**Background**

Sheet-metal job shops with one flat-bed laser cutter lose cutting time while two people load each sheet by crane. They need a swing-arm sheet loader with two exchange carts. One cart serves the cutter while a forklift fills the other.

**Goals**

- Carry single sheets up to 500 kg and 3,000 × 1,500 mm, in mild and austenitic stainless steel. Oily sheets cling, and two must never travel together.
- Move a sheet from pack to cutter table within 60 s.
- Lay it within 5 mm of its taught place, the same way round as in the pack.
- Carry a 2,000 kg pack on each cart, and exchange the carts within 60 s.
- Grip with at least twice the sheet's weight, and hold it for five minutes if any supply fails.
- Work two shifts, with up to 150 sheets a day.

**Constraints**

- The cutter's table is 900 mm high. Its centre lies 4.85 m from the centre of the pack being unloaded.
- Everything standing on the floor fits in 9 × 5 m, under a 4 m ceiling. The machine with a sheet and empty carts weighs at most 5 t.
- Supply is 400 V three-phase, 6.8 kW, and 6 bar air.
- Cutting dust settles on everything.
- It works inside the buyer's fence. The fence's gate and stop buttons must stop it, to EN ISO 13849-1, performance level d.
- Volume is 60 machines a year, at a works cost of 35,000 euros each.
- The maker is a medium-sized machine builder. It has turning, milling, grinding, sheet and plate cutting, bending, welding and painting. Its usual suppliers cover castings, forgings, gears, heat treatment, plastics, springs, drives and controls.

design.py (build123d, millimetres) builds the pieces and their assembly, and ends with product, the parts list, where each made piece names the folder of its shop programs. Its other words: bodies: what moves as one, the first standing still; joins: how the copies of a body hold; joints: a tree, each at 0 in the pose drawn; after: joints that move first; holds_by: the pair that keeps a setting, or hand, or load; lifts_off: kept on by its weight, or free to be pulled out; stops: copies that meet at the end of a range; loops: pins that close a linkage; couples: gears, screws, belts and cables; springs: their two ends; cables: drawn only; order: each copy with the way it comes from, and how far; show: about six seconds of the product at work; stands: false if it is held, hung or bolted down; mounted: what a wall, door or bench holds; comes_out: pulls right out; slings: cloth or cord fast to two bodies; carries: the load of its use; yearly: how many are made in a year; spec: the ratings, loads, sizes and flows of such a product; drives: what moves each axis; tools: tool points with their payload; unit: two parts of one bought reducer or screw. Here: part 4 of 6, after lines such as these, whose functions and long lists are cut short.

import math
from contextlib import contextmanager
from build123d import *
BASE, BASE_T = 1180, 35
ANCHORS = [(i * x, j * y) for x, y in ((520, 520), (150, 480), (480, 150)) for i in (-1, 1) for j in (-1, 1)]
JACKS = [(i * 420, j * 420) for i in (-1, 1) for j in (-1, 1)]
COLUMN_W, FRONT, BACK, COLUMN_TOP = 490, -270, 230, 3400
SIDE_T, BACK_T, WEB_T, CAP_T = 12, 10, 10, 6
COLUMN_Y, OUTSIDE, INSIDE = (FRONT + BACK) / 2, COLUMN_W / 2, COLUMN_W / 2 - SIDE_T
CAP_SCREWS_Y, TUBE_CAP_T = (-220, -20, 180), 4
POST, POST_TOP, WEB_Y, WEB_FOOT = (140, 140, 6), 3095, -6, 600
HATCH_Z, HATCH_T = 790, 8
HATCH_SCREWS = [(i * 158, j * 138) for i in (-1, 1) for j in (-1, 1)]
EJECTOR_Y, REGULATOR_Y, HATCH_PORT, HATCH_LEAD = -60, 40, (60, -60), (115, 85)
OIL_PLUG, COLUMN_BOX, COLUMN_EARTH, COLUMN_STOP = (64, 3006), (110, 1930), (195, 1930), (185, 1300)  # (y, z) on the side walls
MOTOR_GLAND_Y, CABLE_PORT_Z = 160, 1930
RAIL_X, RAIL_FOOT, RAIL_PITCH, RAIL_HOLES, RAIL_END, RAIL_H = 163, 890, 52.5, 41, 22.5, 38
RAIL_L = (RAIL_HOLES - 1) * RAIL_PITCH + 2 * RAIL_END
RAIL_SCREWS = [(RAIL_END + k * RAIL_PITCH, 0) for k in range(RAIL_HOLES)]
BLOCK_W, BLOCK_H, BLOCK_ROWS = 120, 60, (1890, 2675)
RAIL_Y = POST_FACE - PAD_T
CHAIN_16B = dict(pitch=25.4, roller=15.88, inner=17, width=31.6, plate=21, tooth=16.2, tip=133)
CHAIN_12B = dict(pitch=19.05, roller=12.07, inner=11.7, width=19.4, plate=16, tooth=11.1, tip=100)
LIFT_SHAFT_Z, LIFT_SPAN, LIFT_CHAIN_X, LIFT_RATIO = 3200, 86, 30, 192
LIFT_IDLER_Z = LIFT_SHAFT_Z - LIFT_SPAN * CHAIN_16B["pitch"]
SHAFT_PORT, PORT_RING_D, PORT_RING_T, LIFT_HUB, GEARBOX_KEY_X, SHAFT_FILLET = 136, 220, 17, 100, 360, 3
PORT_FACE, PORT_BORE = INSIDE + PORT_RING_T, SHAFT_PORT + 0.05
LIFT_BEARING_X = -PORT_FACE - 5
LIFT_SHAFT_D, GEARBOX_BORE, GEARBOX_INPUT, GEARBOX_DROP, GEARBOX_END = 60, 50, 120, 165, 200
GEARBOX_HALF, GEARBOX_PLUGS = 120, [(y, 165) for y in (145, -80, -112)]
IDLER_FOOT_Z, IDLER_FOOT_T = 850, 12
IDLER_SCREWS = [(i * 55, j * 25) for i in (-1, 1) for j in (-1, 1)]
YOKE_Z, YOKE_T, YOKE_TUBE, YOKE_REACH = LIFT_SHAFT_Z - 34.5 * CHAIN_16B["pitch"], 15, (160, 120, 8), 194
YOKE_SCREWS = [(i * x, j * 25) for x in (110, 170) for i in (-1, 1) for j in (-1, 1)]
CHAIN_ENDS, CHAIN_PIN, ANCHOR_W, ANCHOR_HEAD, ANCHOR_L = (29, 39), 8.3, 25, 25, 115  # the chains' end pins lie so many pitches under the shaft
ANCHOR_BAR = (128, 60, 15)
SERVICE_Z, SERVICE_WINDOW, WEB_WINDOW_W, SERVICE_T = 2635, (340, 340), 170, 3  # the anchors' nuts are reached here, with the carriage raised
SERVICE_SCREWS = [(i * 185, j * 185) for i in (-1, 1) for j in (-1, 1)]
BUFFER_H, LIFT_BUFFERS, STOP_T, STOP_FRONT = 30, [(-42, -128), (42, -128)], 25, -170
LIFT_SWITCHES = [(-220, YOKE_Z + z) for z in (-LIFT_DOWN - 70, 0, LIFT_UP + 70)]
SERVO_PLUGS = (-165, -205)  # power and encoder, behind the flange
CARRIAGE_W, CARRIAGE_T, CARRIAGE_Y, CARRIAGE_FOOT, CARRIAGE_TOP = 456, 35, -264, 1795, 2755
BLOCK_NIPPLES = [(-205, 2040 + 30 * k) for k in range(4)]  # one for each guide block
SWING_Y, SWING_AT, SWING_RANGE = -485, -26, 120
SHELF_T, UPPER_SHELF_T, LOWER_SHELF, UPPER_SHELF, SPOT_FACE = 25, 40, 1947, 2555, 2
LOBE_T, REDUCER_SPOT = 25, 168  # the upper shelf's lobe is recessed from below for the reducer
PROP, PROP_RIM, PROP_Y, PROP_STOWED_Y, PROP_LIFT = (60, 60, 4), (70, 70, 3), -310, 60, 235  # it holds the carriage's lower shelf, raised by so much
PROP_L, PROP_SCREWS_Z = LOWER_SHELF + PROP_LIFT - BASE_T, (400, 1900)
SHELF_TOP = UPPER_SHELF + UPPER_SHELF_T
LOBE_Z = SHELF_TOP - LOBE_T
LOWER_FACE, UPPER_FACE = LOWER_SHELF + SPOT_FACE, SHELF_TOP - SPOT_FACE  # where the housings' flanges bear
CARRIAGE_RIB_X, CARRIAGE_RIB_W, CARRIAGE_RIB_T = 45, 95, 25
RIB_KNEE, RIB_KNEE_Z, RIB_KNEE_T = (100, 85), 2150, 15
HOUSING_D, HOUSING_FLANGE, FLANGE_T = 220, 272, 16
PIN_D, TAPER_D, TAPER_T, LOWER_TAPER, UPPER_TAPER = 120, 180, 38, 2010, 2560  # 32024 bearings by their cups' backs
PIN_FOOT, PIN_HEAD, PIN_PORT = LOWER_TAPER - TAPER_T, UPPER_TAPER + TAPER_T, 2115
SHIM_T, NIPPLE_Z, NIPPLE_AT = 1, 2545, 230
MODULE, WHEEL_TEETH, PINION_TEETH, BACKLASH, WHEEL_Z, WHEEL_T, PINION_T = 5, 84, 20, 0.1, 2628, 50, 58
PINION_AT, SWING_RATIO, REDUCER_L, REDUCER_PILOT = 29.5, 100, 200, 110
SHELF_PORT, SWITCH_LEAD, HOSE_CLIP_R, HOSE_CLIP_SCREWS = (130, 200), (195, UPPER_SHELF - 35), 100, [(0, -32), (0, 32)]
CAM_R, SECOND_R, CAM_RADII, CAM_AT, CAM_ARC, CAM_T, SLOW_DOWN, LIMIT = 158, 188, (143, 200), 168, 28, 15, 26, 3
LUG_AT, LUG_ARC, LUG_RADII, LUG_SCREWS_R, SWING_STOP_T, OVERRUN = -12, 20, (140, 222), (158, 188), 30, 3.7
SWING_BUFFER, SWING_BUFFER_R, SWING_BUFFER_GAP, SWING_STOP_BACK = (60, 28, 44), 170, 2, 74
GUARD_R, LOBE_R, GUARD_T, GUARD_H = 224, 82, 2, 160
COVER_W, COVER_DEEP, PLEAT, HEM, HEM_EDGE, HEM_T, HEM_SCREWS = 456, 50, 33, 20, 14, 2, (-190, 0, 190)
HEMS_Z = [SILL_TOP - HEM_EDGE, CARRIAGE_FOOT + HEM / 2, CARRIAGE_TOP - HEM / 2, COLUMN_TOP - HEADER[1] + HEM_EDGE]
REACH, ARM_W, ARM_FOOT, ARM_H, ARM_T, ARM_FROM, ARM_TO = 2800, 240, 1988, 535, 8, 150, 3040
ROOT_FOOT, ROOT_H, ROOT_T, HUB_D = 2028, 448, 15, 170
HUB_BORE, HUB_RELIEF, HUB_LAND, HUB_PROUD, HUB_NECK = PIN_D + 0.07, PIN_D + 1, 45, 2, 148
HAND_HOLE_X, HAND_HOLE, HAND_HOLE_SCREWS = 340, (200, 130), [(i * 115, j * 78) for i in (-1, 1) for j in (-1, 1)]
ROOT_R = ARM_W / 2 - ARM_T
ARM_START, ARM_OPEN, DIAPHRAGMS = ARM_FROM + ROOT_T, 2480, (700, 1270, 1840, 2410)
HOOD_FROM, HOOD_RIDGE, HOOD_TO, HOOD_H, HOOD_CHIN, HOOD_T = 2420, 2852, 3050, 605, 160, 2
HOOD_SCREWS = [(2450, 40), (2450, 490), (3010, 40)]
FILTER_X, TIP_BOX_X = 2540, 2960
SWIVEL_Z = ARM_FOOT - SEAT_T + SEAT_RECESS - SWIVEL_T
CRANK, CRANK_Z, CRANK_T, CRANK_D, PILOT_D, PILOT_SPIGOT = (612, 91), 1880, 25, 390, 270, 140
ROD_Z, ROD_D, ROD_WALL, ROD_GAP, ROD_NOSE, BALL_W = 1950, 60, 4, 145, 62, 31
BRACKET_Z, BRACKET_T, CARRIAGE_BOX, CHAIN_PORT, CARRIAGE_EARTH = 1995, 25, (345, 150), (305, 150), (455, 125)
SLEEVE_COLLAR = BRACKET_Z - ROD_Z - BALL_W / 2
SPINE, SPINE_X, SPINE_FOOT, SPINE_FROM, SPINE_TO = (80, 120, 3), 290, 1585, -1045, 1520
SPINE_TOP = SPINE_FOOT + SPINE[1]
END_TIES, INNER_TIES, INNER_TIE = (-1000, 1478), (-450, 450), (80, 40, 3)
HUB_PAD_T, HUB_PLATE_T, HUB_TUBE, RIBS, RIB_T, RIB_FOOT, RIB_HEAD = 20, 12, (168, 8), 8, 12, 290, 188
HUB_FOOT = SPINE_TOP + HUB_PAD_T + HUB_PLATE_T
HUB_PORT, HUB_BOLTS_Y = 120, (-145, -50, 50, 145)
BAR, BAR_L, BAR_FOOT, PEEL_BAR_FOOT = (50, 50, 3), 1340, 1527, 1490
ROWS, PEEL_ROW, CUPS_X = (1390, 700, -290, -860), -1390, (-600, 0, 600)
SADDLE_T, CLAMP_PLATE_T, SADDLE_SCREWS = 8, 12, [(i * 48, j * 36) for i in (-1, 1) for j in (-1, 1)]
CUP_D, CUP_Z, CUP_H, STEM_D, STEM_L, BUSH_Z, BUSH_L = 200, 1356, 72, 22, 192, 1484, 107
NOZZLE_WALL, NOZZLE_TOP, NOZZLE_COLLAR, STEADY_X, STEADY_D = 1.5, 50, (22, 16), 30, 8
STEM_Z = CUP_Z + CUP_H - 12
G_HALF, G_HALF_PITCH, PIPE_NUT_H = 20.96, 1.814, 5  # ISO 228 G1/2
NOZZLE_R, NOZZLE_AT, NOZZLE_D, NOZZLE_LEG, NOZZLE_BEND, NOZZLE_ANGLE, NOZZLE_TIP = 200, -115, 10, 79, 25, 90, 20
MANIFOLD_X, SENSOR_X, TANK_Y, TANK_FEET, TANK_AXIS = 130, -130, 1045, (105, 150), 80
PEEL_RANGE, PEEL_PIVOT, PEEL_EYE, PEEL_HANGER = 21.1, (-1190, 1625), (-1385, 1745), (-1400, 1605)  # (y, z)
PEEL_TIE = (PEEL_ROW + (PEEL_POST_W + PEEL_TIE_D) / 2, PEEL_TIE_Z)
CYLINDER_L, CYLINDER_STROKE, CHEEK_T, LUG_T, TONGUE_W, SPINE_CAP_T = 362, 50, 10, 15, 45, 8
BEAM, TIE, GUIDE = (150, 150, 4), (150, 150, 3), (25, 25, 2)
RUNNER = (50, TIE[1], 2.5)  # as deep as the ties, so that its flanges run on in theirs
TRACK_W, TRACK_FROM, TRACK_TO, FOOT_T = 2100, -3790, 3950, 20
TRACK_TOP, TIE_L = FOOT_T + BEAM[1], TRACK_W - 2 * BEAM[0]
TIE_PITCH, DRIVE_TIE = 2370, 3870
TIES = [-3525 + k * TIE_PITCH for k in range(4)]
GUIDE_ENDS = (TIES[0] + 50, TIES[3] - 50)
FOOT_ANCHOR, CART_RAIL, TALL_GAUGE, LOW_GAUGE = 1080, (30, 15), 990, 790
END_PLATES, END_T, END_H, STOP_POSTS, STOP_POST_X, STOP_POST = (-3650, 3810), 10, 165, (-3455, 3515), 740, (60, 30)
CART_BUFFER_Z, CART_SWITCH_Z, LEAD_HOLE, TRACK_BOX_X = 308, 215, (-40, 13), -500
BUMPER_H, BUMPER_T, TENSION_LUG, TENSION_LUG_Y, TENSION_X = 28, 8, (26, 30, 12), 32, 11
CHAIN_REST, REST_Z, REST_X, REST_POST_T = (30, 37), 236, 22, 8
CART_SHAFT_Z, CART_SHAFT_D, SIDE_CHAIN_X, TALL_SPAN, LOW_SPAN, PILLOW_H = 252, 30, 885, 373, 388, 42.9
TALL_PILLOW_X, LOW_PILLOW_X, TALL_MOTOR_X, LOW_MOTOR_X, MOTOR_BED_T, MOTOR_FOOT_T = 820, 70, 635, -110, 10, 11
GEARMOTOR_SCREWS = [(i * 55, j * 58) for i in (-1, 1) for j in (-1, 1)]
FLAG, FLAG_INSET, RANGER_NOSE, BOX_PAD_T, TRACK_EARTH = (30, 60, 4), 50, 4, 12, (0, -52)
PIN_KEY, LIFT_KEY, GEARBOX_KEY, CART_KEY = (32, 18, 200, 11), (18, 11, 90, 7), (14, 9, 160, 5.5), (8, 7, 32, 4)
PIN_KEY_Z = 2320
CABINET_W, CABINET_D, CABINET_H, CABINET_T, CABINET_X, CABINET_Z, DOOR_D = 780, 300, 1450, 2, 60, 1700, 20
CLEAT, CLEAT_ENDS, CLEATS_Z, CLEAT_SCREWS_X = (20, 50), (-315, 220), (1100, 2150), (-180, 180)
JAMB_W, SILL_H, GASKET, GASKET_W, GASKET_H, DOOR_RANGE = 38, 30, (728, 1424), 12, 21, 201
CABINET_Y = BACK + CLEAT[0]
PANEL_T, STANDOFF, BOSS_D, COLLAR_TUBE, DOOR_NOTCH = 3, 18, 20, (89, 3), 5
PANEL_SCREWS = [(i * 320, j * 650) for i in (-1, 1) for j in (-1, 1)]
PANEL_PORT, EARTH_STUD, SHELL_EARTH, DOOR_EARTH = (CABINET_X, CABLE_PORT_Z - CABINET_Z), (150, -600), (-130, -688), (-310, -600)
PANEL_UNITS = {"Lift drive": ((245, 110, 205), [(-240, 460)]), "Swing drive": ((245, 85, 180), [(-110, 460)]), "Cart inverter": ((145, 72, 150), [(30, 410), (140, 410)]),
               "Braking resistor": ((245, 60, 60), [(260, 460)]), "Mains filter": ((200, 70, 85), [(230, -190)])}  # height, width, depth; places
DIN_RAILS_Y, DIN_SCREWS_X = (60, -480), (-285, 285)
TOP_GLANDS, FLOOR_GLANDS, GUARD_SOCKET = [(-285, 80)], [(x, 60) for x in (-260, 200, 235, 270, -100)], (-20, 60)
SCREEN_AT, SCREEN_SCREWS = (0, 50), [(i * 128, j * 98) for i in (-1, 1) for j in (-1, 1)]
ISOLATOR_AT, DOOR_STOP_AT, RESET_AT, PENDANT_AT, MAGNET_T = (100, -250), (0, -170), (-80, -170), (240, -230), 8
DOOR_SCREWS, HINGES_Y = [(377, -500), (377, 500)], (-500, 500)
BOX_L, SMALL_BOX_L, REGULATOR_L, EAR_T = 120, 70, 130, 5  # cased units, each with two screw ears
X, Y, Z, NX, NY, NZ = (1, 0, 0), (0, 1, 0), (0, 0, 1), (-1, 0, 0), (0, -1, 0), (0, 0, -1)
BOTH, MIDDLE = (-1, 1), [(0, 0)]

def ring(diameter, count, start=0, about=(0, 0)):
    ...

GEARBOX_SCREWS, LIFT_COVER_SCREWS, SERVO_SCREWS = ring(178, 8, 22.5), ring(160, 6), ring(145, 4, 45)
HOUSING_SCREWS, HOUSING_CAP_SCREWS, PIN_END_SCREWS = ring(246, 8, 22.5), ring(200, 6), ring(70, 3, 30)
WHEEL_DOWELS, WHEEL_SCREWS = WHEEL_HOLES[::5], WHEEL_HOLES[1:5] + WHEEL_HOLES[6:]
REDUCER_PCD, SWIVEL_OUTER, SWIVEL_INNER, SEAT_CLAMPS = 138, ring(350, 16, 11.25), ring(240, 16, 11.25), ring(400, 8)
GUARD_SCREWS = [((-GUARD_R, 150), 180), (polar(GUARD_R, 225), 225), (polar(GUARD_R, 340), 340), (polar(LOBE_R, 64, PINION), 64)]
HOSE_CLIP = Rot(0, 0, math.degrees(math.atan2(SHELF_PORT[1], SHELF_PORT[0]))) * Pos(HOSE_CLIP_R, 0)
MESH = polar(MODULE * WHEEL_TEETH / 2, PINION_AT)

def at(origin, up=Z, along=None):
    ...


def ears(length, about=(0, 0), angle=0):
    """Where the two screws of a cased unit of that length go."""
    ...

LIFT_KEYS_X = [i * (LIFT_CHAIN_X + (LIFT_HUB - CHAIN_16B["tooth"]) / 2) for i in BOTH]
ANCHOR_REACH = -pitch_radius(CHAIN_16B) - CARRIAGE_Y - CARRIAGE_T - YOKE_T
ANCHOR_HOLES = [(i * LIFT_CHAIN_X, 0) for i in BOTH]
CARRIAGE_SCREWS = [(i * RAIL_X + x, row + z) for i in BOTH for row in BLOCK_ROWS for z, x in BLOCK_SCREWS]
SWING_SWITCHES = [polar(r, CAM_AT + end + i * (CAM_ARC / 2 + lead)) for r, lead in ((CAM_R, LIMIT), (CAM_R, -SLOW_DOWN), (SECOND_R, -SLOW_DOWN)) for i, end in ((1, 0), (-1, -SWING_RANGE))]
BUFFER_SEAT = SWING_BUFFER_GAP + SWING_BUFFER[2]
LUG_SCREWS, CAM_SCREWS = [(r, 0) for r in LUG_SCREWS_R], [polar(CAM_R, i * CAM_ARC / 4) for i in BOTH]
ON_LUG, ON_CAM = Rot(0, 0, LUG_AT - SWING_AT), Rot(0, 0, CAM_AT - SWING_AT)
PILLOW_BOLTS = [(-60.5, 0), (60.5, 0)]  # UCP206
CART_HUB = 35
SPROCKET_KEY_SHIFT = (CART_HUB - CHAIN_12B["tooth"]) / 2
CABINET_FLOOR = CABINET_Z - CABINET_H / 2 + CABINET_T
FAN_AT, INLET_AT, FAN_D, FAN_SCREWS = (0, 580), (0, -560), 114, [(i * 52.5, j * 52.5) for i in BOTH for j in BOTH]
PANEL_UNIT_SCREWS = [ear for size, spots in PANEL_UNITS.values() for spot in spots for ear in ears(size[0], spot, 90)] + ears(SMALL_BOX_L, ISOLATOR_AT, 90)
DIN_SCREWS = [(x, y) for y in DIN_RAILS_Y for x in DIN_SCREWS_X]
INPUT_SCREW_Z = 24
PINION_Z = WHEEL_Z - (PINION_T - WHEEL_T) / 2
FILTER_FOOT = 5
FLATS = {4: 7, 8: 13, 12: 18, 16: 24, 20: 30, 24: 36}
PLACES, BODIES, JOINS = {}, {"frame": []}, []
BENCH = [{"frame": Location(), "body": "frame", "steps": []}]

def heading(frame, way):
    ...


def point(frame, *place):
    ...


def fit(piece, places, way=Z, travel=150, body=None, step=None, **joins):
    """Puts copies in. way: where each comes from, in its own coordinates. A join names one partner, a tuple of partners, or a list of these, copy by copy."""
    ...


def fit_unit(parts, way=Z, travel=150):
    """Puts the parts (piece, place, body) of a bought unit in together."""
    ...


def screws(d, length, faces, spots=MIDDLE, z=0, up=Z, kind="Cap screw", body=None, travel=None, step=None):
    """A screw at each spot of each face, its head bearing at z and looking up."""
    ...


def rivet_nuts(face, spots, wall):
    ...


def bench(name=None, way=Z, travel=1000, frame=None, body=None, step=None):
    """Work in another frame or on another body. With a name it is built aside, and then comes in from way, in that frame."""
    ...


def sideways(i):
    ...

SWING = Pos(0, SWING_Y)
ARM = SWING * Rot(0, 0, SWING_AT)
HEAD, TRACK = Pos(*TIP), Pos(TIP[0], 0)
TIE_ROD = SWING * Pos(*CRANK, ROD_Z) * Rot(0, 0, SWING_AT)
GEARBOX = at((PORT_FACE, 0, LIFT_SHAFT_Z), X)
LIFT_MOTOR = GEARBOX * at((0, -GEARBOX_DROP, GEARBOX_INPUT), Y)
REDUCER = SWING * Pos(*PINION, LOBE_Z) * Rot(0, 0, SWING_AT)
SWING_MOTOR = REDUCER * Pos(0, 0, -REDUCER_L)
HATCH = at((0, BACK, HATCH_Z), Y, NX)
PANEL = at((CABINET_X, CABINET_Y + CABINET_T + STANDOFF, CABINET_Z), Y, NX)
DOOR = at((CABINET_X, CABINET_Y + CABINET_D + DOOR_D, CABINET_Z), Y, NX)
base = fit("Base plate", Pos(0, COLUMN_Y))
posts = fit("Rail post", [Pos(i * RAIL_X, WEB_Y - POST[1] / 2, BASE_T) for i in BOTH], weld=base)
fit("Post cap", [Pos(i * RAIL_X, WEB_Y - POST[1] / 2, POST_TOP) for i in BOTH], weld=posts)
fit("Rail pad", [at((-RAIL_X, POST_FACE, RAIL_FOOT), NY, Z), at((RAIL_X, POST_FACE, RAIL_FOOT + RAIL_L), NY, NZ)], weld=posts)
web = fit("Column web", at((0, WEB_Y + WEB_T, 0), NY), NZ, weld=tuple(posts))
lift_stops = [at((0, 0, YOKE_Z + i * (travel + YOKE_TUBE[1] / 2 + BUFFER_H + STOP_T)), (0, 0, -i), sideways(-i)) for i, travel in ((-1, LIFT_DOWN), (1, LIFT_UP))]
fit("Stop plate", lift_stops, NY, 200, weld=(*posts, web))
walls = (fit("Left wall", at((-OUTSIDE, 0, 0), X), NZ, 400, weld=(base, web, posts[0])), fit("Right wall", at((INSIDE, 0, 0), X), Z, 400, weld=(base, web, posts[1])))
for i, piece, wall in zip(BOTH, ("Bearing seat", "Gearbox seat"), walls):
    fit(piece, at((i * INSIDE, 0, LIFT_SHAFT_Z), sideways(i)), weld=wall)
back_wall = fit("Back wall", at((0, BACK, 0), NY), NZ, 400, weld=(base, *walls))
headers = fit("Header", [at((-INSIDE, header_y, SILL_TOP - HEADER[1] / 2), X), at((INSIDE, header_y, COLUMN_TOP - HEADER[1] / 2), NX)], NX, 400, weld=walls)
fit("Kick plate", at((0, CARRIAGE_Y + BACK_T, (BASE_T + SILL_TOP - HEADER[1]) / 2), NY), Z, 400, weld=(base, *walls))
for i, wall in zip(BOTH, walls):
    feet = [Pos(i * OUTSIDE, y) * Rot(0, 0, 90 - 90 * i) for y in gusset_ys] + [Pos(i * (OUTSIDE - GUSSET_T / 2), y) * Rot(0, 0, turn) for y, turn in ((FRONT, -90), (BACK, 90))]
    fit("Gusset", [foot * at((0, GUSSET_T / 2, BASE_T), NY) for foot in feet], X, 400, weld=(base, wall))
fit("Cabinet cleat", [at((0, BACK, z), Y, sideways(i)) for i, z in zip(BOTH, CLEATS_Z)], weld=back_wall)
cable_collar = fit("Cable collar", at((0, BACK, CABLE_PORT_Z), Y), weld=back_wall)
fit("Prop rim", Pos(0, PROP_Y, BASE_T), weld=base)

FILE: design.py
for k, spot in enumerate(JACKS, 1):  # the levelling screws stand on the floor, and can raise the plate 35 for its grout
    with bench(f"levelling screw {k}", Z, 50):
        screws(20, 80, Pos(0, COLUMN_Y), [spot], 80, kind="Hex bolt")
        fit("Jack nut", Pos(0, COLUMN_Y) * Pos(*spot, BASE_T), NZ, 60)
anchors = fit("Column anchor", [Pos(x, COLUMN_Y + y) for x, y in ANCHORS])
fit("Anchor washer", [Pos(x, COLUMN_Y + y, BASE_T) for x, y in ANCHORS])
fit("Anchor nut", [Pos(x, COLUMN_Y + y, BASE_T + 4) for x, y in ANCHORS])

# Rails and lift drive
rail_seats = [at((i * RAIL_X, RAIL_Y, RAIL_FOOT), NY, Z) for i in BOTH]
fit("Lift rail", rail_seats)
screws(12, 40, rail_seats, RAIL_SCREWS, RAIL_H - 17)
for row in BLOCK_ROWS:
    over = RAIL_FOOT + RAIL_L + 100 - row
    fit("Guide block", [at((i * RAIL_X, RAIL_Y, row), NY, Z) for i in BOTH], X, over, "carriage")
lift_buffers = fit("Lift buffer", [stop * Pos(*spot, STOP_T) for stop in lift_stops for spot in LIFT_BUFFERS])
idler_foot = at((0, WEB_Y, IDLER_FOOT_Z), NY)
with bench("lift idlers", NY, 500):
    fit("Idler lug", at((-10, 0, LIFT_IDLER_Z), X), NX, weld=fit("Idler foot", idler_foot))
    for k, i in enumerate(BOTH, 1):
        seat = at((i * LIFT_CHAIN_X, 0, LIFT_IDLER_Z), sideways(i), NY)
        fit_unit([("Lift idler", seat, f"lift idler {k}"), ("Lift idler race", seat)])
    screws(20, 120, at((LIFT_CHAIN_X + 20, 0, LIFT_IDLER_Z), X), kind="Hex bolt")
    fit("Axle nut", at((-LIFT_CHAIN_X - 20, 0, LIFT_IDLER_Z), NX))
screws(10, 25, idler_foot, IDLER_SCREWS, IDLER_FOOT_T)
fit_unit([("Gearbox case", GEARBOX), ("Gearbox output", GEARBOX * Rot(0, 0, 180), "lift shaft"), ("Gearbox input", LIFT_MOTOR, "lift rotor")])
screws(12, 35, GEARBOX, GEARBOX_SCREWS, -PORT_RING_T, NZ)
fit("Gearbox plug", [GEARBOX * at((-GEARBOX_HALF, *spot), NX) for spot in GEARBOX_PLUGS], travel=30)
lift_axis = at((0, 0, LIFT_SHAFT_Z), X, NY)
with bench("lift shaft", NZ, 800, lift_axis, "lift shaft"):
    fit("Lift shaft", Pos())
    fit("Lift key", [Pos(LIFT_SHAFT_D / 2 - LIFT_KEY[3], 0, x) for x in LIFT_KEYS_X], X)
    hubs = [at((0, 0, i * LIFT_CHAIN_X), (0, 0, i)) for i in BOTH]
    fit("Lift sprocket", hubs, Z, 500)
    screws(10, 12, [hub * at((46, 0, LIFT_HUB / 2), X) for hub in hubs], kind="Set screw")
    fit("Gearbox key", Pos(GEARBOX_BORE / 2 - GEARBOX_KEY[3], 0, GEARBOX_KEY_X), X)
fit("End washer", GEARBOX * Pos(0, 0, GEARBOX_END), body="lift shaft")
screws(16, 40, GEARBOX, z=GEARBOX_END + 8, kind="Hex bolt", body="lift shaft")
left_port = at((-PORT_FACE, 0, LIFT_SHAFT_Z), NX)
seat = lift_axis * Pos(0, 0, LIFT_BEARING_X)
fit_unit([("Lift bearing outer", seat), ("Lift bearing inner", seat, "lift shaft")], NZ)
JOINS.append(["Lift bearing inner-1", "Lift shaft-1", "press"])
fit("Lift bearing housing", left_port)
fit("Lift bearing cover", left_port * Pos(0, 0, 16))
screws(8, 30, left_port, LIFT_COVER_SCREWS, 20)
fit_unit([("Lift stator", LIFT_MOTOR), ("Lift rotor", LIFT_MOTOR, "lift rotor")], NZ)
screws(8, 25, LIFT_MOTOR, SERVO_SCREWS, -12, NZ, travel=300)
screws(8, 10, LIFT_MOTOR * at((-21, 0, INPUT_SCREW_Z), NX), kind="Set screw", body="lift rotor", travel=150)
fit("Oil plug", at((-OUTSIDE, *OIL_PLUG), NX), snap=walls[0])
fit("Gland", [at((OUTSIDE, MOTOR_GLAND_Y, LIFT_SHAFT_Z - GEARBOX_DROP + z), X) for z in SERVO_PLUGS], travel=30)
fit("Proximity switch", [at((INSIDE, *spot), X) for spot in LIFT_SWITCHES])
fit("Switch nut", [at((OUTSIDE, *spot), X) for spot in LIFT_SWITCHES])

# The carriage
carriage_face = at((0, CARRIAGE_Y, 0), NY)
with bench("carriage", NY, 800, body="carriage"):
    carriage = fit("Carriage plate", at((0, CARRIAGE_Y, 0), Y, NX))
    lower_shelf = fit("Lower shelf", SWING * Pos(0, 0, LOWER_SHELF), NY, weld=carriage)
    upper_shelf = fit("Upper shelf", SWING * Pos(0, 0, UPPER_SHELF), NY, weld=carriage)
    fit("Shelf gusset", [at((i * 150 + SIDE_T / 2, CARRIAGE_Y, LOWER_SHELF), NX, NY) for i in BOTH], NY, weld=(carriage, lower_shelf))
    ribs = fit("Carriage rib", [at((i * CARRIAGE_RIB_X + CARRIAGE_RIB_T / 2, CARRIAGE_Y, 0), NX, NY) for i in BOTH], X, 500, weld=(carriage, lower_shelf, upper_shelf))
    fit("Rib knee", at((-CARRIAGE_RIB_X - CARRIAGE_RIB_T / 2, CARRIAGE_Y, RIB_KNEE_Z), Z, NX), X, weld=(carriage, ribs[0]))
    fit("Rod bracket", SWING * Pos(0, 0, BRACKET_Z), X, weld=carriage)
    swing_stops = [SWING * Rot(0, 0, LUG_AT + end + i * LUG_ARC / 2) * at((0, 0, SHELF_TOP + SWING_STOP_T * (i < 0)), (0, 0, i)) for i, end in ((1, 0), (-1, -SWING_RANGE))]
    fit("Swing stop", swing_stops, step={"from": list(Z), "travel": 200}, weld=upper_shelf)
    buffer_seats = [stop * at((SWING_BUFFER_R, BUFFER_SEAT, SWING_STOP_T / 2), NY) for stop in swing_stops]
    fit("Swing buffer", buffer_seats, travel=50)
    screws(8, 35, buffer_seats, z=BUFFER_SEAT - SWING_STOP_BACK, up=NZ)
    yoke = at((0, CARRIAGE_Y + CARRIAGE_T, YOKE_Z), Y, NX)
    with bench("yoke", Z, 100, yoke):
        tube, top = fit("Yoke tube", Pos(0, 0, YOKE_T), weld=fit("Yoke plate", Pos())), YOKE_TUBE[1] / 2
        fit("Anchor bar", at((0, top, YOKE_T + ANCHOR_REACH), Y), weld=tube)
        for j, end, outside in ((1, CHAIN_ENDS[0], top + ANCHOR_BAR[2]), (-1, CHAIN_ENDS[1], top)):  # the upper nuts share the load between the chains, the lower take up their slack
            rods = [at((-x, 0, YOKE_T + ANCHOR_REACH), (0, j, 0)) for x, y in ANCHOR_HOLES]
            for k, rod in enumerate(rods, 2 - j):
                with bench(f"chain anchor {k}", (0, j, 0), 100):
                    fit("Chain anchor", rod * Pos(0, 0, j * (LIFT_SHAFT_Z - end * CHAIN_16B["pitch"] - YOKE_Z)))
                    fit("Plain nut", rod * Pos(0, 0, outside), NZ)
            inside, way_in = top - YOKE_TUBE[2], {"path": [[0, 0, -53 * j], [0, 100, 0]]}
            fit("Flange nut", [rod * at((0, 0, inside), NZ) for rod in rods], step=way_in)
    screws(12, 50, yoke, YOKE_SCREWS, -CARRIAGE_T, NZ)
    fit("Grease nipple", [carriage_face * Pos(*spot) for spot in BLOCK_NIPPLES], travel=20)
screws(12, 50, carriage_face, CARRIAGE_SCREWS, body="carriage")
lift_chains = fit("Lift chain", [at((i * LIFT_CHAIN_X, 0, LIFT_SHAFT_Z), NX, NZ) for i in BOTH], step={"in_place": "threaded"})
with bench(body="carriage"):
    swing_switches = [SWING * at((*spot, WHEEL_Z - CAM_T - 4), NZ) for spot in SWING_SWITCHES]
    fit("Proximity switch", swing_switches[:4])
    fit("Second switch", swing_switches[4:])
    fit("Switch nut", [SWING * at((*spot, z), up) for spot in SWING_SWITCHES for z, up in ((UPPER_SHELF, NZ), (SHELF_TOP, Z))])
    housings = [SWING * Pos(0, 0, LOWER_FACE), SWING * at((0, 0, UPPER_FACE), NZ)]
    seals = [SWING * at((0, 0, ROOT_FOOT - 2), NZ), SWING * Pos(0, 0, ROOT_FOOT + ROOT_H + 4)]
    tapers = [ARM * at((0, 0, LOWER_TAPER), NZ), ARM * Pos(0, 0, UPPER_TAPER)]
    bores = [fit("Lower housing", housings[0], NZ, 250), fit("Upper housing", housings[1], NZ, 300)]
    screws(12, 40, housings, HOUSING_SCREWS, -FLANGE_T, NZ)
    fit("Lip seal", seals, NZ, press=bores)
    fit("Taper cup", tapers, Z, 250, press=bores)
    fit("Grease nipple", SWING * Rot(0, 0, NIPPLE_AT) * at(((HOUSING_D - 0.15) / 2, 0, NIPPLE_Z), X), travel=20)

# The arm
arm_mid, root_ends = ARM_FOOT + ARM_H / 2, (ROOT_FOOT + HUB_PROUD, ROOT_FOOT + ROOT_H - HUB_PROUD)
with bench("arm", X, 600, ARM, "arm"):
    hub = fit("Arm hub", Pos(0, 0, ROOT_FOOT))
    root_plates = tuple(fit("Root plate", [at((0, 0, root_ends[0] + ROOT_T), NZ), Pos(0, 0, root_ends[1] - ROOT_T)], weld=hub))
    shells = tuple(fit("Root shell", [Pos(0, 0, root_ends[0]), at((0, 0, root_ends[1]), NZ)], Y, weld=root_plates))
    JOINS.append([*shells, "weld"])
    root_wall = fit("Root wall", at((ARM_FROM, 0, arm_mid), X), weld=root_plates + shells)
    bottom = fit("Arm bottom", Pos(0, 0, ARM_FOOT), NZ, weld=root_wall)
    diaphragms = tuple(fit("Diaphragm", [at((x, 0, arm_mid), X) for x in DIAPHRAGMS], Y, 600, weld=bottom))
    sides = tuple(fit("Arm side", at((0, y, ARM_FOOT), NY), way, weld=(root_wall, bottom, *diaphragms)) for y, way in ((ARM_W / 2, NZ), (-ROOT_R, Z)))
    fit("Arm top", Pos((ARM_START + ARM_OPEN) / 2, 0, ARM_FOOT + ARM_H - ARM_T), weld=(root_wall, *sides))
    fit("Swivel seat", at((REACH, 0, ARM_FOOT), NZ), weld=(bottom, *sides))
    tip_units = [at((x, 0, ARM_FOOT + ARM_T), Z, Y) for x in (FILTER_X, TIP_BOX_X)]
    fit("Vacuum filter", tip_units[0], Z, 600)
    fit("Junction box", tip_units[1], Z, 600)
    screws(6, 12, tip_units, ears(BOX_L), EAR_T)
with bench(frame=ARM, body="arm"):
    with bench("swing pin", Z, 800):
        pin = fit("Swing pin", Pos(0, 0, PIN_FOOT))
        fit("Taper cone", Pos(0, 0, UPPER_TAPER), NZ, 700, press=pin)
        fit("Upper spacer", Pos(0, 0, ROOT_FOOT + ROOT_H), NZ, 700)
        fit("Pin key", Pos(PIN_D / 2 - PIN_KEY[3], 0, PIN_KEY_Z), X)
    fit("Lower spacer", Pos(0, 0, LOWER_TAPER + SHIM_T), NZ, 250)
    fit("Preload shim", Pos(0, 0, LOWER_TAPER), NZ, 250)
    fit("Taper cone", at((0, 0, LOWER_TAPER), NZ), Z, 250)
    fit("Pin end plate", Pos(0, 0, PIN_FOOT - 15), NZ, 250)
    screws(16, 40, Pos(), PIN_END_SCREWS, PIN_FOOT - 15, NZ, travel=200)
    fit("Port liner", at((HUB_D / 2, 0, PIN_PORT), X), step={"path": [heading(ARM, (HAND_HOLE_X - 55, 0, 0)), [0, 0, -200]]}, press=hub)
    hand_hole = at((HAND_HOLE_X, 0, ARM_FOOT), NZ)
    fit("Hand cover", hand_hole)
    screws(6, 12, hand_hole, HAND_HOLE_SCREWS, SERVICE_T, kind="Button screw")
with bench(body="carriage"):
    caps = [housing * at((0, 0, -FLANGE_T), NZ) for housing in housings]
    fit("Lower cap", caps[0])
    fit("Upper cap", caps[1])
    screws(8, 20, caps, HOUSING_CAP_SCREWS, 8)
    fit("Grease nipple", caps[0] * Pos(0, 0, 8))
    in_mesh = Rot(0, 0, (PINION_AT - SWING_AT) * (1 + WHEEL_TEETH / PINION_TEETH) + 180 + 180 / PINION_TEETH)
    with bench("swing drive", step={"path": [[0, 0, -115], [400, 0, 0]]}):
        fit_unit([("Reducer case", REDUCER), ("Reducer output", REDUCER * in_mesh, "pinion"), ("Reducer input", SWING_MOTOR, "swing rotor")])
        fit_unit([("Swing stator", SWING_MOTOR), ("Swing rotor", SWING_MOTOR, "swing rotor")], NZ)
        screws(8, 25, SWING_MOTOR, SERVO_SCREWS, -12, NZ)
        screws(8, 10, SWING_MOTOR * at((-21, 0, INPUT_SCREW_Z), NX), kind="Set screw", body="swing rotor", travel=150)
    screws(12, 40, REDUCER, ring(REDUCER_PCD, 4, 45), LOBE_T)
with bench(frame=ARM * Pos(0, 0, WHEEL_Z), body="arm"):
    fit("Wheel dowel", [Pos(x, y, -18) for x, y in WHEEL_DOWELS], press=pin)
    with bench("swing wheel", Z, 200):
        fit("Swing wheel", Pos())
        fit("Stop lug", ON_LUG * Pos(0, 0, -SWING_STOP_T), NZ)
        screws(16, 75, ON_LUG, LUG_SCREWS, WHEEL_T)
        fit("Switch cam", ON_CAM * Pos(0, 0, -CAM_T), NZ)
        screws(10, 65, ON_CAM, CAM_SCREWS, WHEEL_T)
    screws(12, 70, Pos(), WHEEL_SCREWS, WHEEL_T)
with bench(frame=REDUCER * in_mesh * Pos(0, 0, PINION_Z - LOBE_Z), body="pinion"):
    fit("Swing pinion", Pos())
    fit("End washer", Pos(0, 0, PINION_T))
    screws(16, 40, Pos(), z=PINION_T + 8, kind="Hex bolt")
with bench(frame=SWING * Pos(0, 0, LOBE_Z), body="carriage"):
    with bench("gear guard", Z, 200):
        fit("Guard lid", Pos(0, 0, GUARD_H), weld=fit("Guard band", Pos()))
        fit("Grease nipple", Pos(*MESH, GUARD_H + GUARD_T))
        fit("Nipple nut", at((*MESH, GUARD_H), NZ))
        fit("Hose clip", HOSE_CLIP * at((0, 0, GUARD_H), NZ))
        screws(6, 12, HOSE_CLIP, HOSE_CLIP_SCREWS, GUARD_H + GUARD_T, kind="Button screw")
    screws(6, 12, [Pos(*spot, LOBE_T / 2) * Rot(0, 0, way) * at((GUARD_T, 0, 0), X) for spot, way in GUARD_SCREWS], kind="Button screw")

# Swivel, hub and tie rod
fit_unit([("Swivel outer", ARM * Pos(REACH, 0, SWIVEL_Z), "arm"), ("Swivel inner", HEAD * Pos(0, 0, SWIVEL_Z), "head")], NZ)
screws(12, 50, ARM * Pos(REACH, 0), SWIVEL_OUTER, SWIVEL_Z + 13, NZ, body="arm")
with bench("hub", NZ, 200, HEAD, "head"):
    hub_plate = fit("Hub plate", Pos(0, 0, HUB_FOOT - HUB_PLATE_T))
    hub_tube = fit("Hub tube", Pos(0, 0, HUB_FOOT), weld=hub_plate)
    crank = fit("Crank flange", Pos(0, 0, CRANK_Z), weld=hub_tube)
    fit("Hub rib", [Rot(0, 0, 360 * (k + 0.5) / RIBS) * at((0, RIB_T / 2, HUB_FOOT), NY) for k in range(RIBS)], X, 300, weld=(hub_plate, hub_tube, crank))
    fit("Hub grommet", Pos(0, 0, HUB_FOOT - HUB_PLATE_T), NZ, 30, snap=hub_plate)
    fit("Pilot ring", Pos(0, 0, CRANK_Z + CRANK_T - SPOT_FACE))
screws(12, 55, HEAD, SWIVEL_INNER, CRANK_Z, NZ, body="head")
with bench("tie rod", (1, 0.6, 0), 400, TIE_ROD, "tie rod"):
    eyes = [at((0, 0, 0), NX), at((REACH, 0, 0), X)]
    fit("Tie nose", [eye * Pos(0, 0, -ROD_GAP) for eye in eyes], weld=fit("Tie tube", at((ROD_GAP, 0, 0), X)))
    for eye, body in zip(eyes, ("carriage", "head")):
        with bench(f"rod end at the {body}", Z, 60, TIE_ROD * eye):
            fit_unit([("Rod end", Pos()), ("Rod end ball", Pos(), body)])
            fit("Thin nut", Pos(0, 0, -ROD_NOSE), NZ)
        fit("Eye sleeve", eye * at((0, -BALL_W / 2 - SLEEVE_COLLAR, 0), Y), NZ, body=body)
for eye, body in zip(eyes, ("carriage", "head")):
    fit("Plain washer", TIE_ROD * eye * at((0, BALL_W / 2, 0), Y), body=body)
    screws(16, 80, TIE_ROD * eye * at((0, BALL_W / 2 + 3, 0), Y), kind="Hex bolt", body=body)


def fit_bushes(pin, eyes):
    fit("Peel bush", [at((i * SPINE_X + j * TONGUE_W / 2, *pin), sideways(j)) for i in BOTH for j in BOTH], travel=40, press=eyes)


def fit_cups(y, foot, bar):
    """Three sprung cups, the end plugs and the manifold of one cross bar."""
    middle, peeling = foot + BAR[1] / 2, foot == PEEL_BAR_FOOT

    def cups(z):
        return [Pos(x, y, z) for x in CUPS_X]

    fit("Bar plug", [at((i * BAR_L / 2, y, middle), sideways(i)) for i in BOTH], press=bar)
    fit("Bush sleeve", cups(PEEL_BAR_FOOT + BAR[1] * peeling), Z if peeling else NZ)
    fit("Stem bush", cups(BUSH_Z), NZ)
    fit("Bush nut", cups(BAR_FOOT + BAR[1]))
    for x, turn in zip(CUPS_X, VALVE_TURNS):
        cup, row = f"cup {len(CUPS) + 1}", BENCH[-1]["body"]
        with bench(cup, NZ, 200, HEAD * Pos(x, y, CUP_Z + CUP_H), cup):
            fit("Cup stem", Pos(0, 0, STEM_Z - CUP_Z - CUP_H))
            if peeling:
                with bench(f"nozzle {CUPS_X.index(x) + 1}", NZ, 90):
                    arm, nozzle = fit("Nozzle arm", Rot(0, 0, NOZZLE_AT)), Rot(0, 0, NOZZLE_AT) * Pos(NOZZLE_R, 0, NOZZLE_TOP)
                    fit("Steady pin", Pos(STEADY_X, 0), weld=arm)
                    collar = nozzle * Pos(0, 0, PIPE_NUT_H - NOZZLE_TOP)
                    fit("Nozzle collar", collar, weld=arm)
                    tube = fit("Air nozzle", nozzle, NZ)
                    screws(6, 6, collar * at((NOZZLE_D / 2 + 6, 0, NOZZLE_COLLAR[1] - 6), X), kind="Set screw")
                    fit("Nozzle union", nozzle, press=tube)  # a collet grips the tube
            else:
                fit("Stem nut", Pos(), NZ)
            fit("Vacuum cup", Pos(0, 0, -CUP_H), NZ)
            fit("Stem spring", Pos(0, 0, PIPE_NUT_H), Z, 200, row)
        nut = fit("Stem nut", Pos(x, y, BUSH_Z + BUSH_L), body=cup)
        fit("Cup valve", Pos(x, y, BUSH_Z + BUSH_L + PIPE_NUT_H) * Rot(0, 0, turn), body=cup)
        CUPS.append((cup, row, nut, HEAD * Pos(x, y, BUSH_Z)))
    manifold = at((MANIFOLD_X, y + BAR[0] / 2, middle), Y)
    rivet_nuts(manifold, ears(SMALL_BOX_L), bar)
    fit("Zone manifold", manifold)
    screws(6, 20, manifold, ears(SMALL_BOX_L), EAR_T)


# The cup frame; its G1/2 threads are sealed and locked with anaerobic sealant
CUPS, VALVE_TURNS = [], (30, 19, 150)
spine_mid, cylinder_y = SPINE_FOOT + SPINE[1] / 2, PEEL_EYE[0] + CYLINDER_L
cylinders = [at((i * SPINE_X, cylinder_y, PEEL_EYE[1]), NY) for i in BOTH]
with bench("cup frame", NZ, 200, HEAD, "head"):
    spines = fit("Spine", [at((i * SPINE_X, SPINE_FROM, spine_mid), Y, NX) for i in BOTH], Y)
    fit("End tie", [at((SPINE[0] / 2 - SPINE_X, y, spine_mid), X) for y in END_TIES], Y, weld=tuple(spines))
    inner_ties = fit("Inner tie", [at((SPINE[0] / 2 - SPINE_X, y, SPINE_FOOT + INNER_TIE[1] / 2), X) for y in INNER_TIES], Y, weld=tuple(spines))
    fit("Spine cap", [at((i * SPINE_X, SPINE_TO, spine_mid), Y) for i in BOTH], weld=spines)
    spine_caps = fit("Spine cap", [at((i * SPINE_X, SPINE_FROM, spine_mid), NY) for i in BOTH], weld=spines)
    tongues = fit("Peel tongue", [at((i * SPINE_X - TONGUE_W / 2, *PEEL_PIVOT), X) for i in BOTH], NX, weld=spine_caps)
    fit("Cylinder lug", [at((i * SPINE_X + x, cylinder_y, PEEL_EYE[1]), X) for i in BOTH for x in (-20 - LUG_T, 20)], Y, weld=spines)
    hub_pads = fit("Hub pad", [Pos(i * SPINE_X, 0, SPINE_TOP) for i in BOTH], weld=spines)
    fit("Tank strap", [at((0, TANK_Y + j * TANK_FEET[1], SPINE_FOOT), NZ) for j in BOTH], weld=tuple(spines))
    fit("Hub dowel", [Pos(i * SPINE_X, 0, SPINE_TOP) for i in BOTH], press=hub_pads)
    fit("Reservoir", Pos(0, TANK_Y, SPINE_FOOT))
    screws(8, 12, Pos(0, TANK_Y, SPINE_FOOT), [(i * TANK_FEET[0], j * TANK_FEET[1]) for i in BOTH for j in BOTH], 4)
    head_units = [Pos(130 + SPINE[0] / 2 - SPINE_X, y, SPINE_FOOT + INNER_TIE[1]) for y in INNER_TIES]
    for seat, tie in zip(head_units, inner_ties):
        rivet_nuts(seat, ears(BOX_L), tie)
    fit("Valve terminal", head_units[0])
    fit("Junction box", head_units[1])
    screws(6, 20, head_units, ears(BOX_L), EAR_T)
    for k, y in enumerate(ROWS, 1):
        with bench(f"cup row {k}", NZ, 200):
            bar = fit("Cross bar", at((-BAR_L / 2, y, BAR_FOOT + BAR[1] / 2), X))
            fit("Saddle", [Pos(i * SPINE_X, y, BAR_FOOT + BAR[1]) for i in BOTH], weld=bar)
            if y == ROWS[-1]:
                fit("Sensor tab", Pos(SENSOR_X, y - 30, BAR_FOOT - 5), NZ, weld=bar)
                with bench("sheet sensor", NZ, 100):
                    fit("Sheet sensor", Pos(SENSOR_X, y - 60, CUP_Z))
                    fit("Switch nut", at((SENSOR_X, y - 60, BAR_FOOT - 5), NZ), NZ)
                fit("Switch nut", Pos(SENSOR_X, y - 60, BAR_FOOT))
            fit_cups(y, BAR_FOOT, bar)
    clamps = [Pos(i * SPINE_X, y, SPINE_TOP) for y in ROWS for i in BOTH]
    fit("Clamp plate", clamps)
    screws(8, 140, clamps, SADDLE_SCREWS, CLAMP_PLATE_T)
    fit_bushes(PEEL_PIVOT, tongues)
    with bench("peel levers", NY, 300, body="peel"):
        peel_tie = fit("Peel tie", at((-SPINE_X - BAR[0] / 2 - CHEEK_T, *PEEL_TIE), X))
        for j in BOTH:
            for i in BOTH:
                fit("Peel cheek", at((i * (SPINE_X + j * (BAR[0] + CHEEK_T) / 2) - CHEEK_T / 2, *PEEL_PIVOT), X), (0, 0, i), weld=peel_tie)
    with bench("peel row", NY, 300, body="peel row"):
        bar = fit("Cross bar", at((-BAR_L / 2, PEEL_ROW, PEEL_BAR_FOOT + BAR[1] / 2), X))
        fit_bushes(PEEL_HANGER, fit("Peel post", [at((i * SPINE_X - TONGUE_W / 2, *PEEL_HANGER), X) for i in BOTH], Y, weld=bar))
        fit_cups(PEEL_ROW, PEEL_BAR_FOOT, bar)
    for k, cylinder in enumerate(cylinders, 1):
        with bench(f"peel cylinder {k}", Y, 150, HEAD * cylinder, f"piston {k}"):
            fit_unit([("Peel cylinder", Pos(), f"cylinder {k}"), ("Peel piston", Pos())])
            fit("Piston nut", Pos(0, 0, 290))
            fit("Piston eye", Pos(0, 0, CYLINDER_L))
    fit("Eye spacer", [at((i * SPINE_X + x, *PEEL_EYE), X) for i in BOTH for x in (-24.9, 10.6)], Y, body="peel")
    for (y, z), body in ((PEEL_PIVOT, "peel"), (PEEL_HANGER, "peel"), (PEEL_EYE, "peel"), ((cylinder_y, PEEL_EYE[1]), "head")):
        fit("Pivot screw", [at((i * (SPINE_X + 35), y, z), sideways(i)) for i in BOTH], body=body)
        fit("Pivot nut", [at((i * (SPINE_X - 35), y, z), sideways(-i)) for i in BOTH], travel=40, body=body)
screws(16, 30, HEAD, [(i * SPINE_X, y) for i in BOTH for y in HUB_BOLTS_Y], HUB_FOOT, kind="Hex bolt", body="head")

# Hood, pleated covers, cap and air supply
with bench(frame=ARM, body="arm"):
    with bench("hood", Z, 700):
        band = fit("Hood band", at((0, ARM_W / 2, ARM_FOOT), NY))
        for y, way in ((ARM_W / 2 + HOOD_T, NZ), (-ARM_W / 2, Z)):
            fit("Hood cheek", at((0, y, ARM_FOOT), NY), way, weld=band)
    for i in BOTH:
        screws(6, 12, at((0, 0, ARM_FOOT), NY), HOOD_SCREWS, i * (ARM_W / 2 + HOOD_T), (0, 0, i), "Button screw")
for z, header in zip(HEMS_Z[::3], headers):
    rivet_nuts(carriage_face, [(x, z) for x in HEM_SCREWS], header)
bellows = [fit(piece, at((0, CARRIAGE_Y, z - HEM / 2), X), NX, 45) for piece, z in (("Lower bellows", HEMS_Z[0]), ("Upper bellows", HEMS_Z[2]))]
for k, (z, body) in enumerate(zip(HEMS_Z, ("frame", "carriage", "carriage", "frame"))):
    hem = carriage_face * Pos(0, z, HEM_T)
    fit("Hem strip", hem, travel=80, body=body, clamp=bellows[k // 2])  # the strip's screws squeeze the hem flat
    screws(6, 20 if body == "frame" else 12, hem, [(x, 0) for x in HEM_SCREWS], 3, kind="Button screw", body=body)
fit("Column cap", Pos(0, COLUMN_Y, COLUMN_TOP))
screws(6, 16, Pos(), [(i * (OUTSIDE - SIDE_T / 2), y) for i in BOTH for y in CAP_SCREWS_Y], COLUMN_TOP + CAP_T, kind="Button screw")
with bench("air panel", Z, 200, HATCH):
    fit("Hatch", Pos())
    fit("Gland", [Pos(*port, HATCH_T) for port in (HATCH_PORT, HATCH_LEAD)])
    for piece, seat, length in (("Ejector", at((-50, EJECTOR_Y, 0), NZ), BOX_L), ("Air regulator", Pos(0, REGULATOR_Y, HATCH_T), REGULATOR_L)):
        fit(piece, seat)
        screws(6, 12, seat, ears(length), EAR_T)
screws(6, 16, HATCH, HATCH_SCREWS, HATCH_T, kind="Button screw")
fit("Service cover", at((0, BACK, SERVICE_Z), Y), travel=30)
screws(6, 12, at((0, BACK, SERVICE_Z), Y), SERVICE_SCREWS, SERVICE_T, kind="Button screw")
fit("Carriage prop", Pos(-OUTSIDE - PROP[0] / 2, PROP_STOWED_Y, BASE_T), NX)
screws(12, 70, [at((-OUTSIDE - PROP[0], PROP_STOWED_Y, z), NX) for z in PROP_SCREWS_Z])
for piece, spot, length in (("Junction box", COLUMN_BOX, BOX_L), ("Stop station", COLUMN_STOP, SMALL_BOX_L)):
    fit(piece, at((OUTSIDE, *spot), X, Z))
    screws(6, 12, at((OUTSIDE, *spot), X, Z), ears(length), EAR_T)
fit("Earth stud", at((OUTSIDE, *COLUMN_EARTH), X, NY))
with bench(frame=SWING * Pos(*CARRIAGE_BOX, BRACKET_Z + BRACKET_T), body="carriage"):
    fit("Junction box", Pos(), X, 300)
    screws(6, 12, Pos(), ears(BOX_L), EAR_T)
fit("Earth stud", SWING * at((*CARRIAGE_EARTH, BRACKET_Z + BRACKET_T), Z, NX), travel=30, body="carriage")

# The cabinet
hinges = [Pos(CABINET_X + CABINET_W / 2 + 8, CABINET_Y + CABINET_D, CABINET_Z + z) for z in HINGES_Y]
cabinet_top = CABINET_Z + CABINET_H / 2
fit("Collar grommet", at((0, CABINET_Y, CABLE_PORT_Z), NY), NZ, 50, press=cable_collar)
with bench("cabinet", Y, 400):
    shell = fit("Cabinet shell", Pos(CABINET_X, CABINET_Y, CABINET_FLOOR))
    fit("Cabinet boss", [PANEL * Pos(x, y, -STANDOFF) for x, y in PANEL_SCREWS + [SHELL_EARTH]] + [DOOR * Pos(x, y, -DOOR_D) for x, y in DOOR_SCREWS], Z, 350, weld=shell)
    roof = fit("Cabinet roof", Pos(CABINET_X, CABINET_Y + CABINET_D / 2, cabinet_top - CABINET_T), weld=shell)
    floor = fit("Cabinet floor", Pos(CABINET_X, CABINET_Y + CABINET_D / 2, CABINET_FLOOR - CABINET_T), NZ, weld=shell)
    fit("Door sill", [DOOR * Pos(0, j * ((CABINET_H - SILL_H) / 2 - CABINET_T), -DOOR_D - CABINET_T) for j in BOTH], weld=[floor, roof])
    fit("Hinge pin", hinges, X, weld=shell)
    ports = [Pos(CABINET_X + x, CABINET_Y + y, cabinet_top) for x, y in TOP_GLANDS]
    ports += [at((CABINET_X + x, CABINET_Y + y, CABINET_FLOOR - CABINET_T), NZ) for x, y in (*FLOOR_GLANDS, GUARD_SOCKET)]
    fit("Earth stud", PANEL * Pos(*SHELL_EARTH), Z, 60)
    fit("Beacon", ports[0])
    fit("Gland", ports[1:-1])
    fit("Guard socket", ports[-1])
    for j, group in ((-1, ports[:1]), (1, ports[1:])):
        fit("Gland nut", [port * at((0, 0, -CABINET_T), NZ) for port in group], step={"path": [[0, 0, 80 * j], [0, 400, 0]]})
screws(10, 20, [at((0, CABINET_Y + CABINET_T, z), Y) for z in CLEATS_Z], [(x, 0) for x in CLEAT_SCREWS_X])
RAIL_UNITS = {"Controller": (-215,), "Safety relay": (-112,), "Fuse block": (-66,), "Power supply": (-11,), "Branch breaker": (53, 110), "Contactor": (163, 211), "Breaker": (265,)}
with bench("panel", Z, 400, PANEL):
    rivet_nuts(Pos(0, 0, PANEL_T), PANEL_UNIT_SCREWS + DIN_SCREWS, fit("Mounting panel", Pos()))
    for piece, (size, spots) in PANEL_UNITS.items():
        fit(piece, [at((x, y, PANEL_T), Z, Y) for x, y in spots], Z, 250)
    fit("Isolator", at((*ISOLATOR_AT, PANEL_T), Z, Y))
    screws(6, 20, Pos(), PANEL_UNIT_SCREWS, PANEL_T + EAR_T)
    fit("Earth stud", Pos(*EARTH_STUD, PANEL_T))
    fit("Earth nut", at((*EARTH_STUD, 0), NZ))
    din_rails = fit("Din rail", [Pos(0, y, PANEL_T) for y in DIN_RAILS_Y], Z, 250)
    screws(6, 16, Pos(), DIN_SCREWS, PANEL_T + 1, kind="Button screw")
    for piece, xs in RAIL_UNITS.items():
        fit(piece, [Pos(x, DIN_RAILS_Y[0], PANEL_T) for x in xs], Z, 200, snap=din_rails[0])
    fit("Terminals", Pos(0, DIN_RAILS_Y[1], PANEL_T), Z, 200, snap=din_rails[1])
screws(8, 16, PANEL, PANEL_SCREWS, PANEL_T)
with bench("door", body="door", step={"turn": {"at": point(hinges[0], 0, 0, 0), "axis": list(NZ), "angle": 90}, "from": list(Z), "travel": 30}):  # hung while it stands open
    door = fit("Cabinet door", DOOR)
    fit("Hinge socket", hinges, X, weld=door)
    fit("Cabinet boss", DOOR * Pos(*DOOR_EARTH, -DOOR_D), NZ, weld=door)
    fit("Earth stud", DOOR * at((*DOOR_EARTH, -DOOR_D), NZ))
    fit("Touch screen", DOOR * Pos(*SCREEN_AT))
    screws(4, 12, DOOR * Pos(*SCREEN_AT), SCREEN_SCREWS, 6)
    fit("Door nut", [DOOR * Pos(*SCREEN_AT) * at((*spot, -CABINET_T), NZ) for spot in SCREEN_SCREWS])
    fit("Cabinet fan", DOOR * at((*FAN_AT, -CABINET_T), NZ))
    for vent, length, behind in ((DOOR * Pos(*FAN_AT), 40, 25), (DOOR * Pos(*INLET_AT), 12, 0)):
        fit("Cabinet filter", vent)
        screws(4, length, vent, FAN_SCREWS, FILTER_FOOT)
        fit("Door nut", [vent * at((*spot, -CABINET_T - behind), NZ) for spot in FAN_SCREWS])
    for piece, spot in (("Stop button", DOOR_STOP_AT), ("Reset button", RESET_AT), ("Isolator handle", ISOLATOR_AT)):
        fit(piece, DOOR * Pos(*spot))
        fit("Button nut", DOOR * at((*spot, -CABINET_T), NZ))
    fit("Door gasket", DOOR * Pos(0, 0, -(DOOR_D + CABINET_T) / 2), NZ, glue=door)
for k, spot in enumerate(DOOR_SCREWS, 1):
    screws(8, 16, DOOR, [spot], body=f"door screw {k}")
with bench("pendant", Z, 150, DOOR * Pos(*PENDANT_AT), "door"):
    fit("Pendant", Pos(0, 0, MAGNET_T))
    fit("Pendant magnet", Pos(), NZ, magnet=door)

# The track
beam_x, beam_z, stop_z = (TRACK_W - BEAM[0]) / 2, FOOT_T + BEAM[1] / 2, TRACK_TOP + END_H / 2
chains_x = (-SIDE_CHAIN_X, SIDE_CHAIN_X, 0)
cross_axis, stub_axis = (at((0, TIES[0] + span * CHAIN_12B["pitch"], CART_SHAFT_Z), X, Z) for span in (TALL_SPAN, LOW_SPAN))
cart_drives = (("cross shaft", cross_axis, TALL_MOTOR_X, (-TALL_PILLOW_X, TALL_PILLOW_X), chains_x[:2]), ("stub shaft", stub_axis, LOW_MOTOR_X, (LOW_PILLOW_X,), chains_x[2:]))


def fit_halves(piece, x, start, end, z, under):
    """Two lengths along the track, butt-welded, each welded to what lies under it."""
    first = fit(piece, at((x, start, z), Y, NX), Y, 300, weld=under[0])
    return first, fit(piece, at((x, (start + end) / 2, z), Y, NX), Y, 300, weld=(first, *under[1]))


with bench("track", Z, 600, TRACK):
    feet = [fit("Track foot", [at((i * FOOT_ANCHOR, y, 0), Z, sideways(i)) for y in TIES]) for i in BOTH]
    beams = [fit_halves("Track beam", i * beam_x, TRACK_FROM + BEAM[2], TRACK_TO - BEAM[2], beam_z, (tuple(f[:2]), f[2:])) for i, f in zip(BOTH, feet)]
    ties = [fit("Track tie", at((-TIE_L / 2, y, beam_z), X), Y, 300, weld=tuple(pair[y > 0] for pair in beams)) for y in (*TIES, DRIVE_TIE)]
    for i, pair in zip(BOTH, beams):
        fit("Beam cap", [at((i * beam_x, TRACK_FROM + BEAM[2], beam_z), NY), at((i * beam_x, TRACK_TO - BEAM[2], beam_z), Y)], weld=list(pair))
        runners = fit("Runner", [at((i * LOW_GAUGE, y + TIE[0] / 2, TRACK_TOP - RUNNER[1] / 2), Y, NX) for y in TIES[:3]], Y, 300, weld=list(zip(ties, ties[1:4])))
        rail_z = TRACK_TOP + CART_RAIL[1] / 2
        fit_halves("Outer rail", i * TALL_GAUGE, END_PLATES[0] + 15, END_PLATES[1] - 15, rail_z, (pair[:1], pair[1:]))
        fit_halves("Inner rail", i * LOW_GAUGE, STOP_POSTS[0] + 25, STOP_POSTS[1] - 25, rail_z, (tuple(runners[:2]), runners[1:]))
        for j, y, beam in zip(BOTH, END_PLATES, pair):
            end = fit("End plate", at((i * beam_x, y + (i + j) * END_T / 2, stop_z), (0, -i, 0), sideways(i)), Y, 300, weld=beam)
            fit("End cheek", [at((i * beam_x + k * 62 - j * END_T / 2, y, TRACK_TOP), sideways(j), (0, j, 0)) for k in BOTH], Y, 300, weld=(beam, end))
        for j, y, tie in zip(BOTH, STOP_POSTS, ties[::3]):
            post = fit("Stop post", at((i * STOP_POST_X, y, stop_z), (0, j, 0), sideways(-j)), Y, 300, weld=tie)
            fit("Stop brace", at((i * (STOP_POST_X + 22) - j * END_T / 2, y + j * STOP_POST[1], TRACK_TOP), sideways(j), (0, j, 0)), Y, 300, weld=(tie, post))
    idlers = [at((x, TIES[0], CART_SHAFT_Z), sideways(-1 if x < 0 else 1), Z) for x in chains_x]
    idler_posts = fit("Idler post", [at((x + (20 if x < 0 else -20 - END_T), TIES[0], CART_SHAFT_Z), X) for x in chains_x], Y, 300, weld=ties[0])
    tensioners = [at((x + i * (20 + END_T + TENSION_X), TIES[0], CART_SHAFT_Z), Y, sideways(i)) for x, i in zip(chains_x, (1, -1, -1))]
    fit("Tension lug", [screw * Pos(TENSION_LUG[0] / 2 - TENSION_X, 0, TENSION_LUG_Y) for screw in tensioners], X, 30, weld=idler_posts)
    rests = [at((x + i * REST_X, y, REST_Z), sideways(i), (0, i, 0)) for x, i in zip(chains_x, (-1, 1, 1)) for y in TIES[1:3]]
    fit("Rest post", rests, Y, 300, weld=[*beams[0], *beams[1], *ties[1:3]])
    guides = [fit_halves("Chain guide", x, *GUIDE_ENDS, TRACK_TOP + GUIDE[1] / 2, (tuple(ties[:2]), ties[2:4])) for x in chains_x]
    for (name, axis, motor_x, pillows_x, sprockets_x), tie in zip(cart_drives, ties[3:]):
        fit("Motor bed", Pos(motor_x, axis.position.Y, TRACK_TOP), Z, 300, weld=tie)
        fit("Bearing riser", [at((x, axis.position.Y, TRACK_TOP), Z, Y) for x in pillows_x], Z, 300, weld=tie)
    fit("Box pad", Pos(TRACK_BOX_X, DRIVE_TIE, TRACK_TOP), Z, 300, weld=ties[4])
with bench(frame=TRACK):
    fit("Guide plug", [at((x, y, TRACK_TOP + GUIDE[1] / 2), (0, j, 0)) for x in chains_x for j, y in zip(BOTH, GUIDE_ENDS)], travel=30, press=[half for pair in guides for half in pair])
    track_box = Pos(TRACK_BOX_X, DRIVE_TIE, TRACK_TOP + BOX_PAD_T)
    fit("Earth stud", track_box * Pos(*TRACK_EARTH))
    fit("Junction box", track_box)
    screws(6, 12, track_box, ears(BOX_L), EAR_T)
    track_anchors = [Pos(i * FOOT_ANCHOR, y) for i in BOTH for y in TIES]
    anchors += fit("Track anchor", track_anchors, Z, 400)
    fit("Plain washer", [place * Pos(0, 0, FOOT_T) for place in track_anchors], Z, 400)
    fit("Plain nut", [place * Pos(0, 0, FOOT_T + 3) for place in track_anchors], Z, 400)
    cart_stops = [(x, y, (0, -j, 0)) for x, ys in ((TALL_GAUGE, END_PLATES), (STOP_POST_X, STOP_POSTS)) for j, y in zip(BOTH, ys)]
    cart_buffers = fit("Buffer", [at((i * x, y, CART_BUFFER_Z), way) for x, y, way in cart_stops for i in BOTH])
    switch_seats = [at((FLAG_INSET - gauge, y, CART_SWITCH_Z), way) for (x, y, way), gauge in zip(cart_stops, (TALL_GAUGE, TALL_GAUGE, LOW_GAUGE, LOW_GAUGE))]
    fit("Distance switch", [seat * at((0, 0, RANGER_NOSE), NZ) for seat in switch_seats], NZ)
    fit("Switch nut", switch_seats)
    fit("Switch nut", [seat * at((0, 0, -t), NZ) for seat, t in zip(switch_seats, (END_T, END_T, STOP_POST[1], STOP_POST[1]))], travel=45)
    for k, seat in enumerate(idlers, 1):
        fit_unit([("Cart idler", seat, f"cart idler {k}"), ("Cart idler race", seat)], X)
    screws(20, 70, idlers, z=20, kind="Hex bolt")
    fit("Axle nut", [seat * at((0, 0, -20 - END_T), NZ) for seat in idlers], travel=30)
    screws(10, 50, tensioners, z=FLATS[20] / 2 + 50)
    fit("Chain rest", [rest * at((0, 0, 0), NZ) for rest in rests], travel=30)
    screws(8, 45, rests, z=-CHAIN_REST[1], up=NZ, kind="Button screw")
    for name, axis, motor_x, pillows_x, sprockets_x in cart_drives:
        y = axis.position.Y
        pillows = [at((x, y, CART_SHAFT_Z - PILLOW_H), Z, Y) for x in pillows_x]
        hubs = [axis * at((0, 0, x), Z if x < 0 else NZ) for x in sprockets_x]
        key_seat = CART_SHAFT_D / 2 - CART_KEY[3]
        with bench(name, Z, 400, body=name):
            fit(name.capitalize(), axis)
            fit("Cart key", axis * Pos(key_seat, 0, motor_x), X)
            fit_unit([("Cart motor", at((motor_x, y, CART_SHAFT_Z), X), "frame"), ("Cart motor output", axis * Pos(0, 0, motor_x))], Z if motor_x > 0 else NZ, 400)
            for x, kind, seat in sorted([(abs(x), "pillow", p) for x, p in zip(pillows_x, pillows)] + [(abs(x), "sprocket", h) for x, h in zip(sprockets_x, hubs)], key=lambda item: item[0]):
                if kind == "pillow":
                    fit_unit([("Pillow block", seat, "frame"), ("Pillow ring", seat)], Y if seat.position.X < 0 else NY)
                    screws(6, 6, seat, [(0, -17.2)], PILLOW_H + 21, kind="Set screw")
                else:
                    fit("Cart key", seat * Pos(key_seat, 0, SPROCKET_KEY_SHIFT), X)
                    fit("Cart sprocket", seat, NZ)
                    screws(6, 12, seat * at((30, 0, CART_HUB / 2), X), kind="Set screw")
        screws(12, 40, pillows, PILLOW_BOLTS, 17)
        screws(8, 20, Pos(motor_x, y, TRACK_TOP + MOTOR_BED_T), GEARMOTOR_SCREWS, MOTOR_FOOT_T)
    fit("Side chain", [at((x, TIES[0], CART_SHAFT_Z), X) for x in chains_x[:2]], step={"in_place": "threaded"})
    fit("Middle chain", at((0, TIES[0], CART_SHAFT_Z), X), step={"in_place": "threaded"})

# The carts, each for a stack of 2000 kg
WHEELS = []
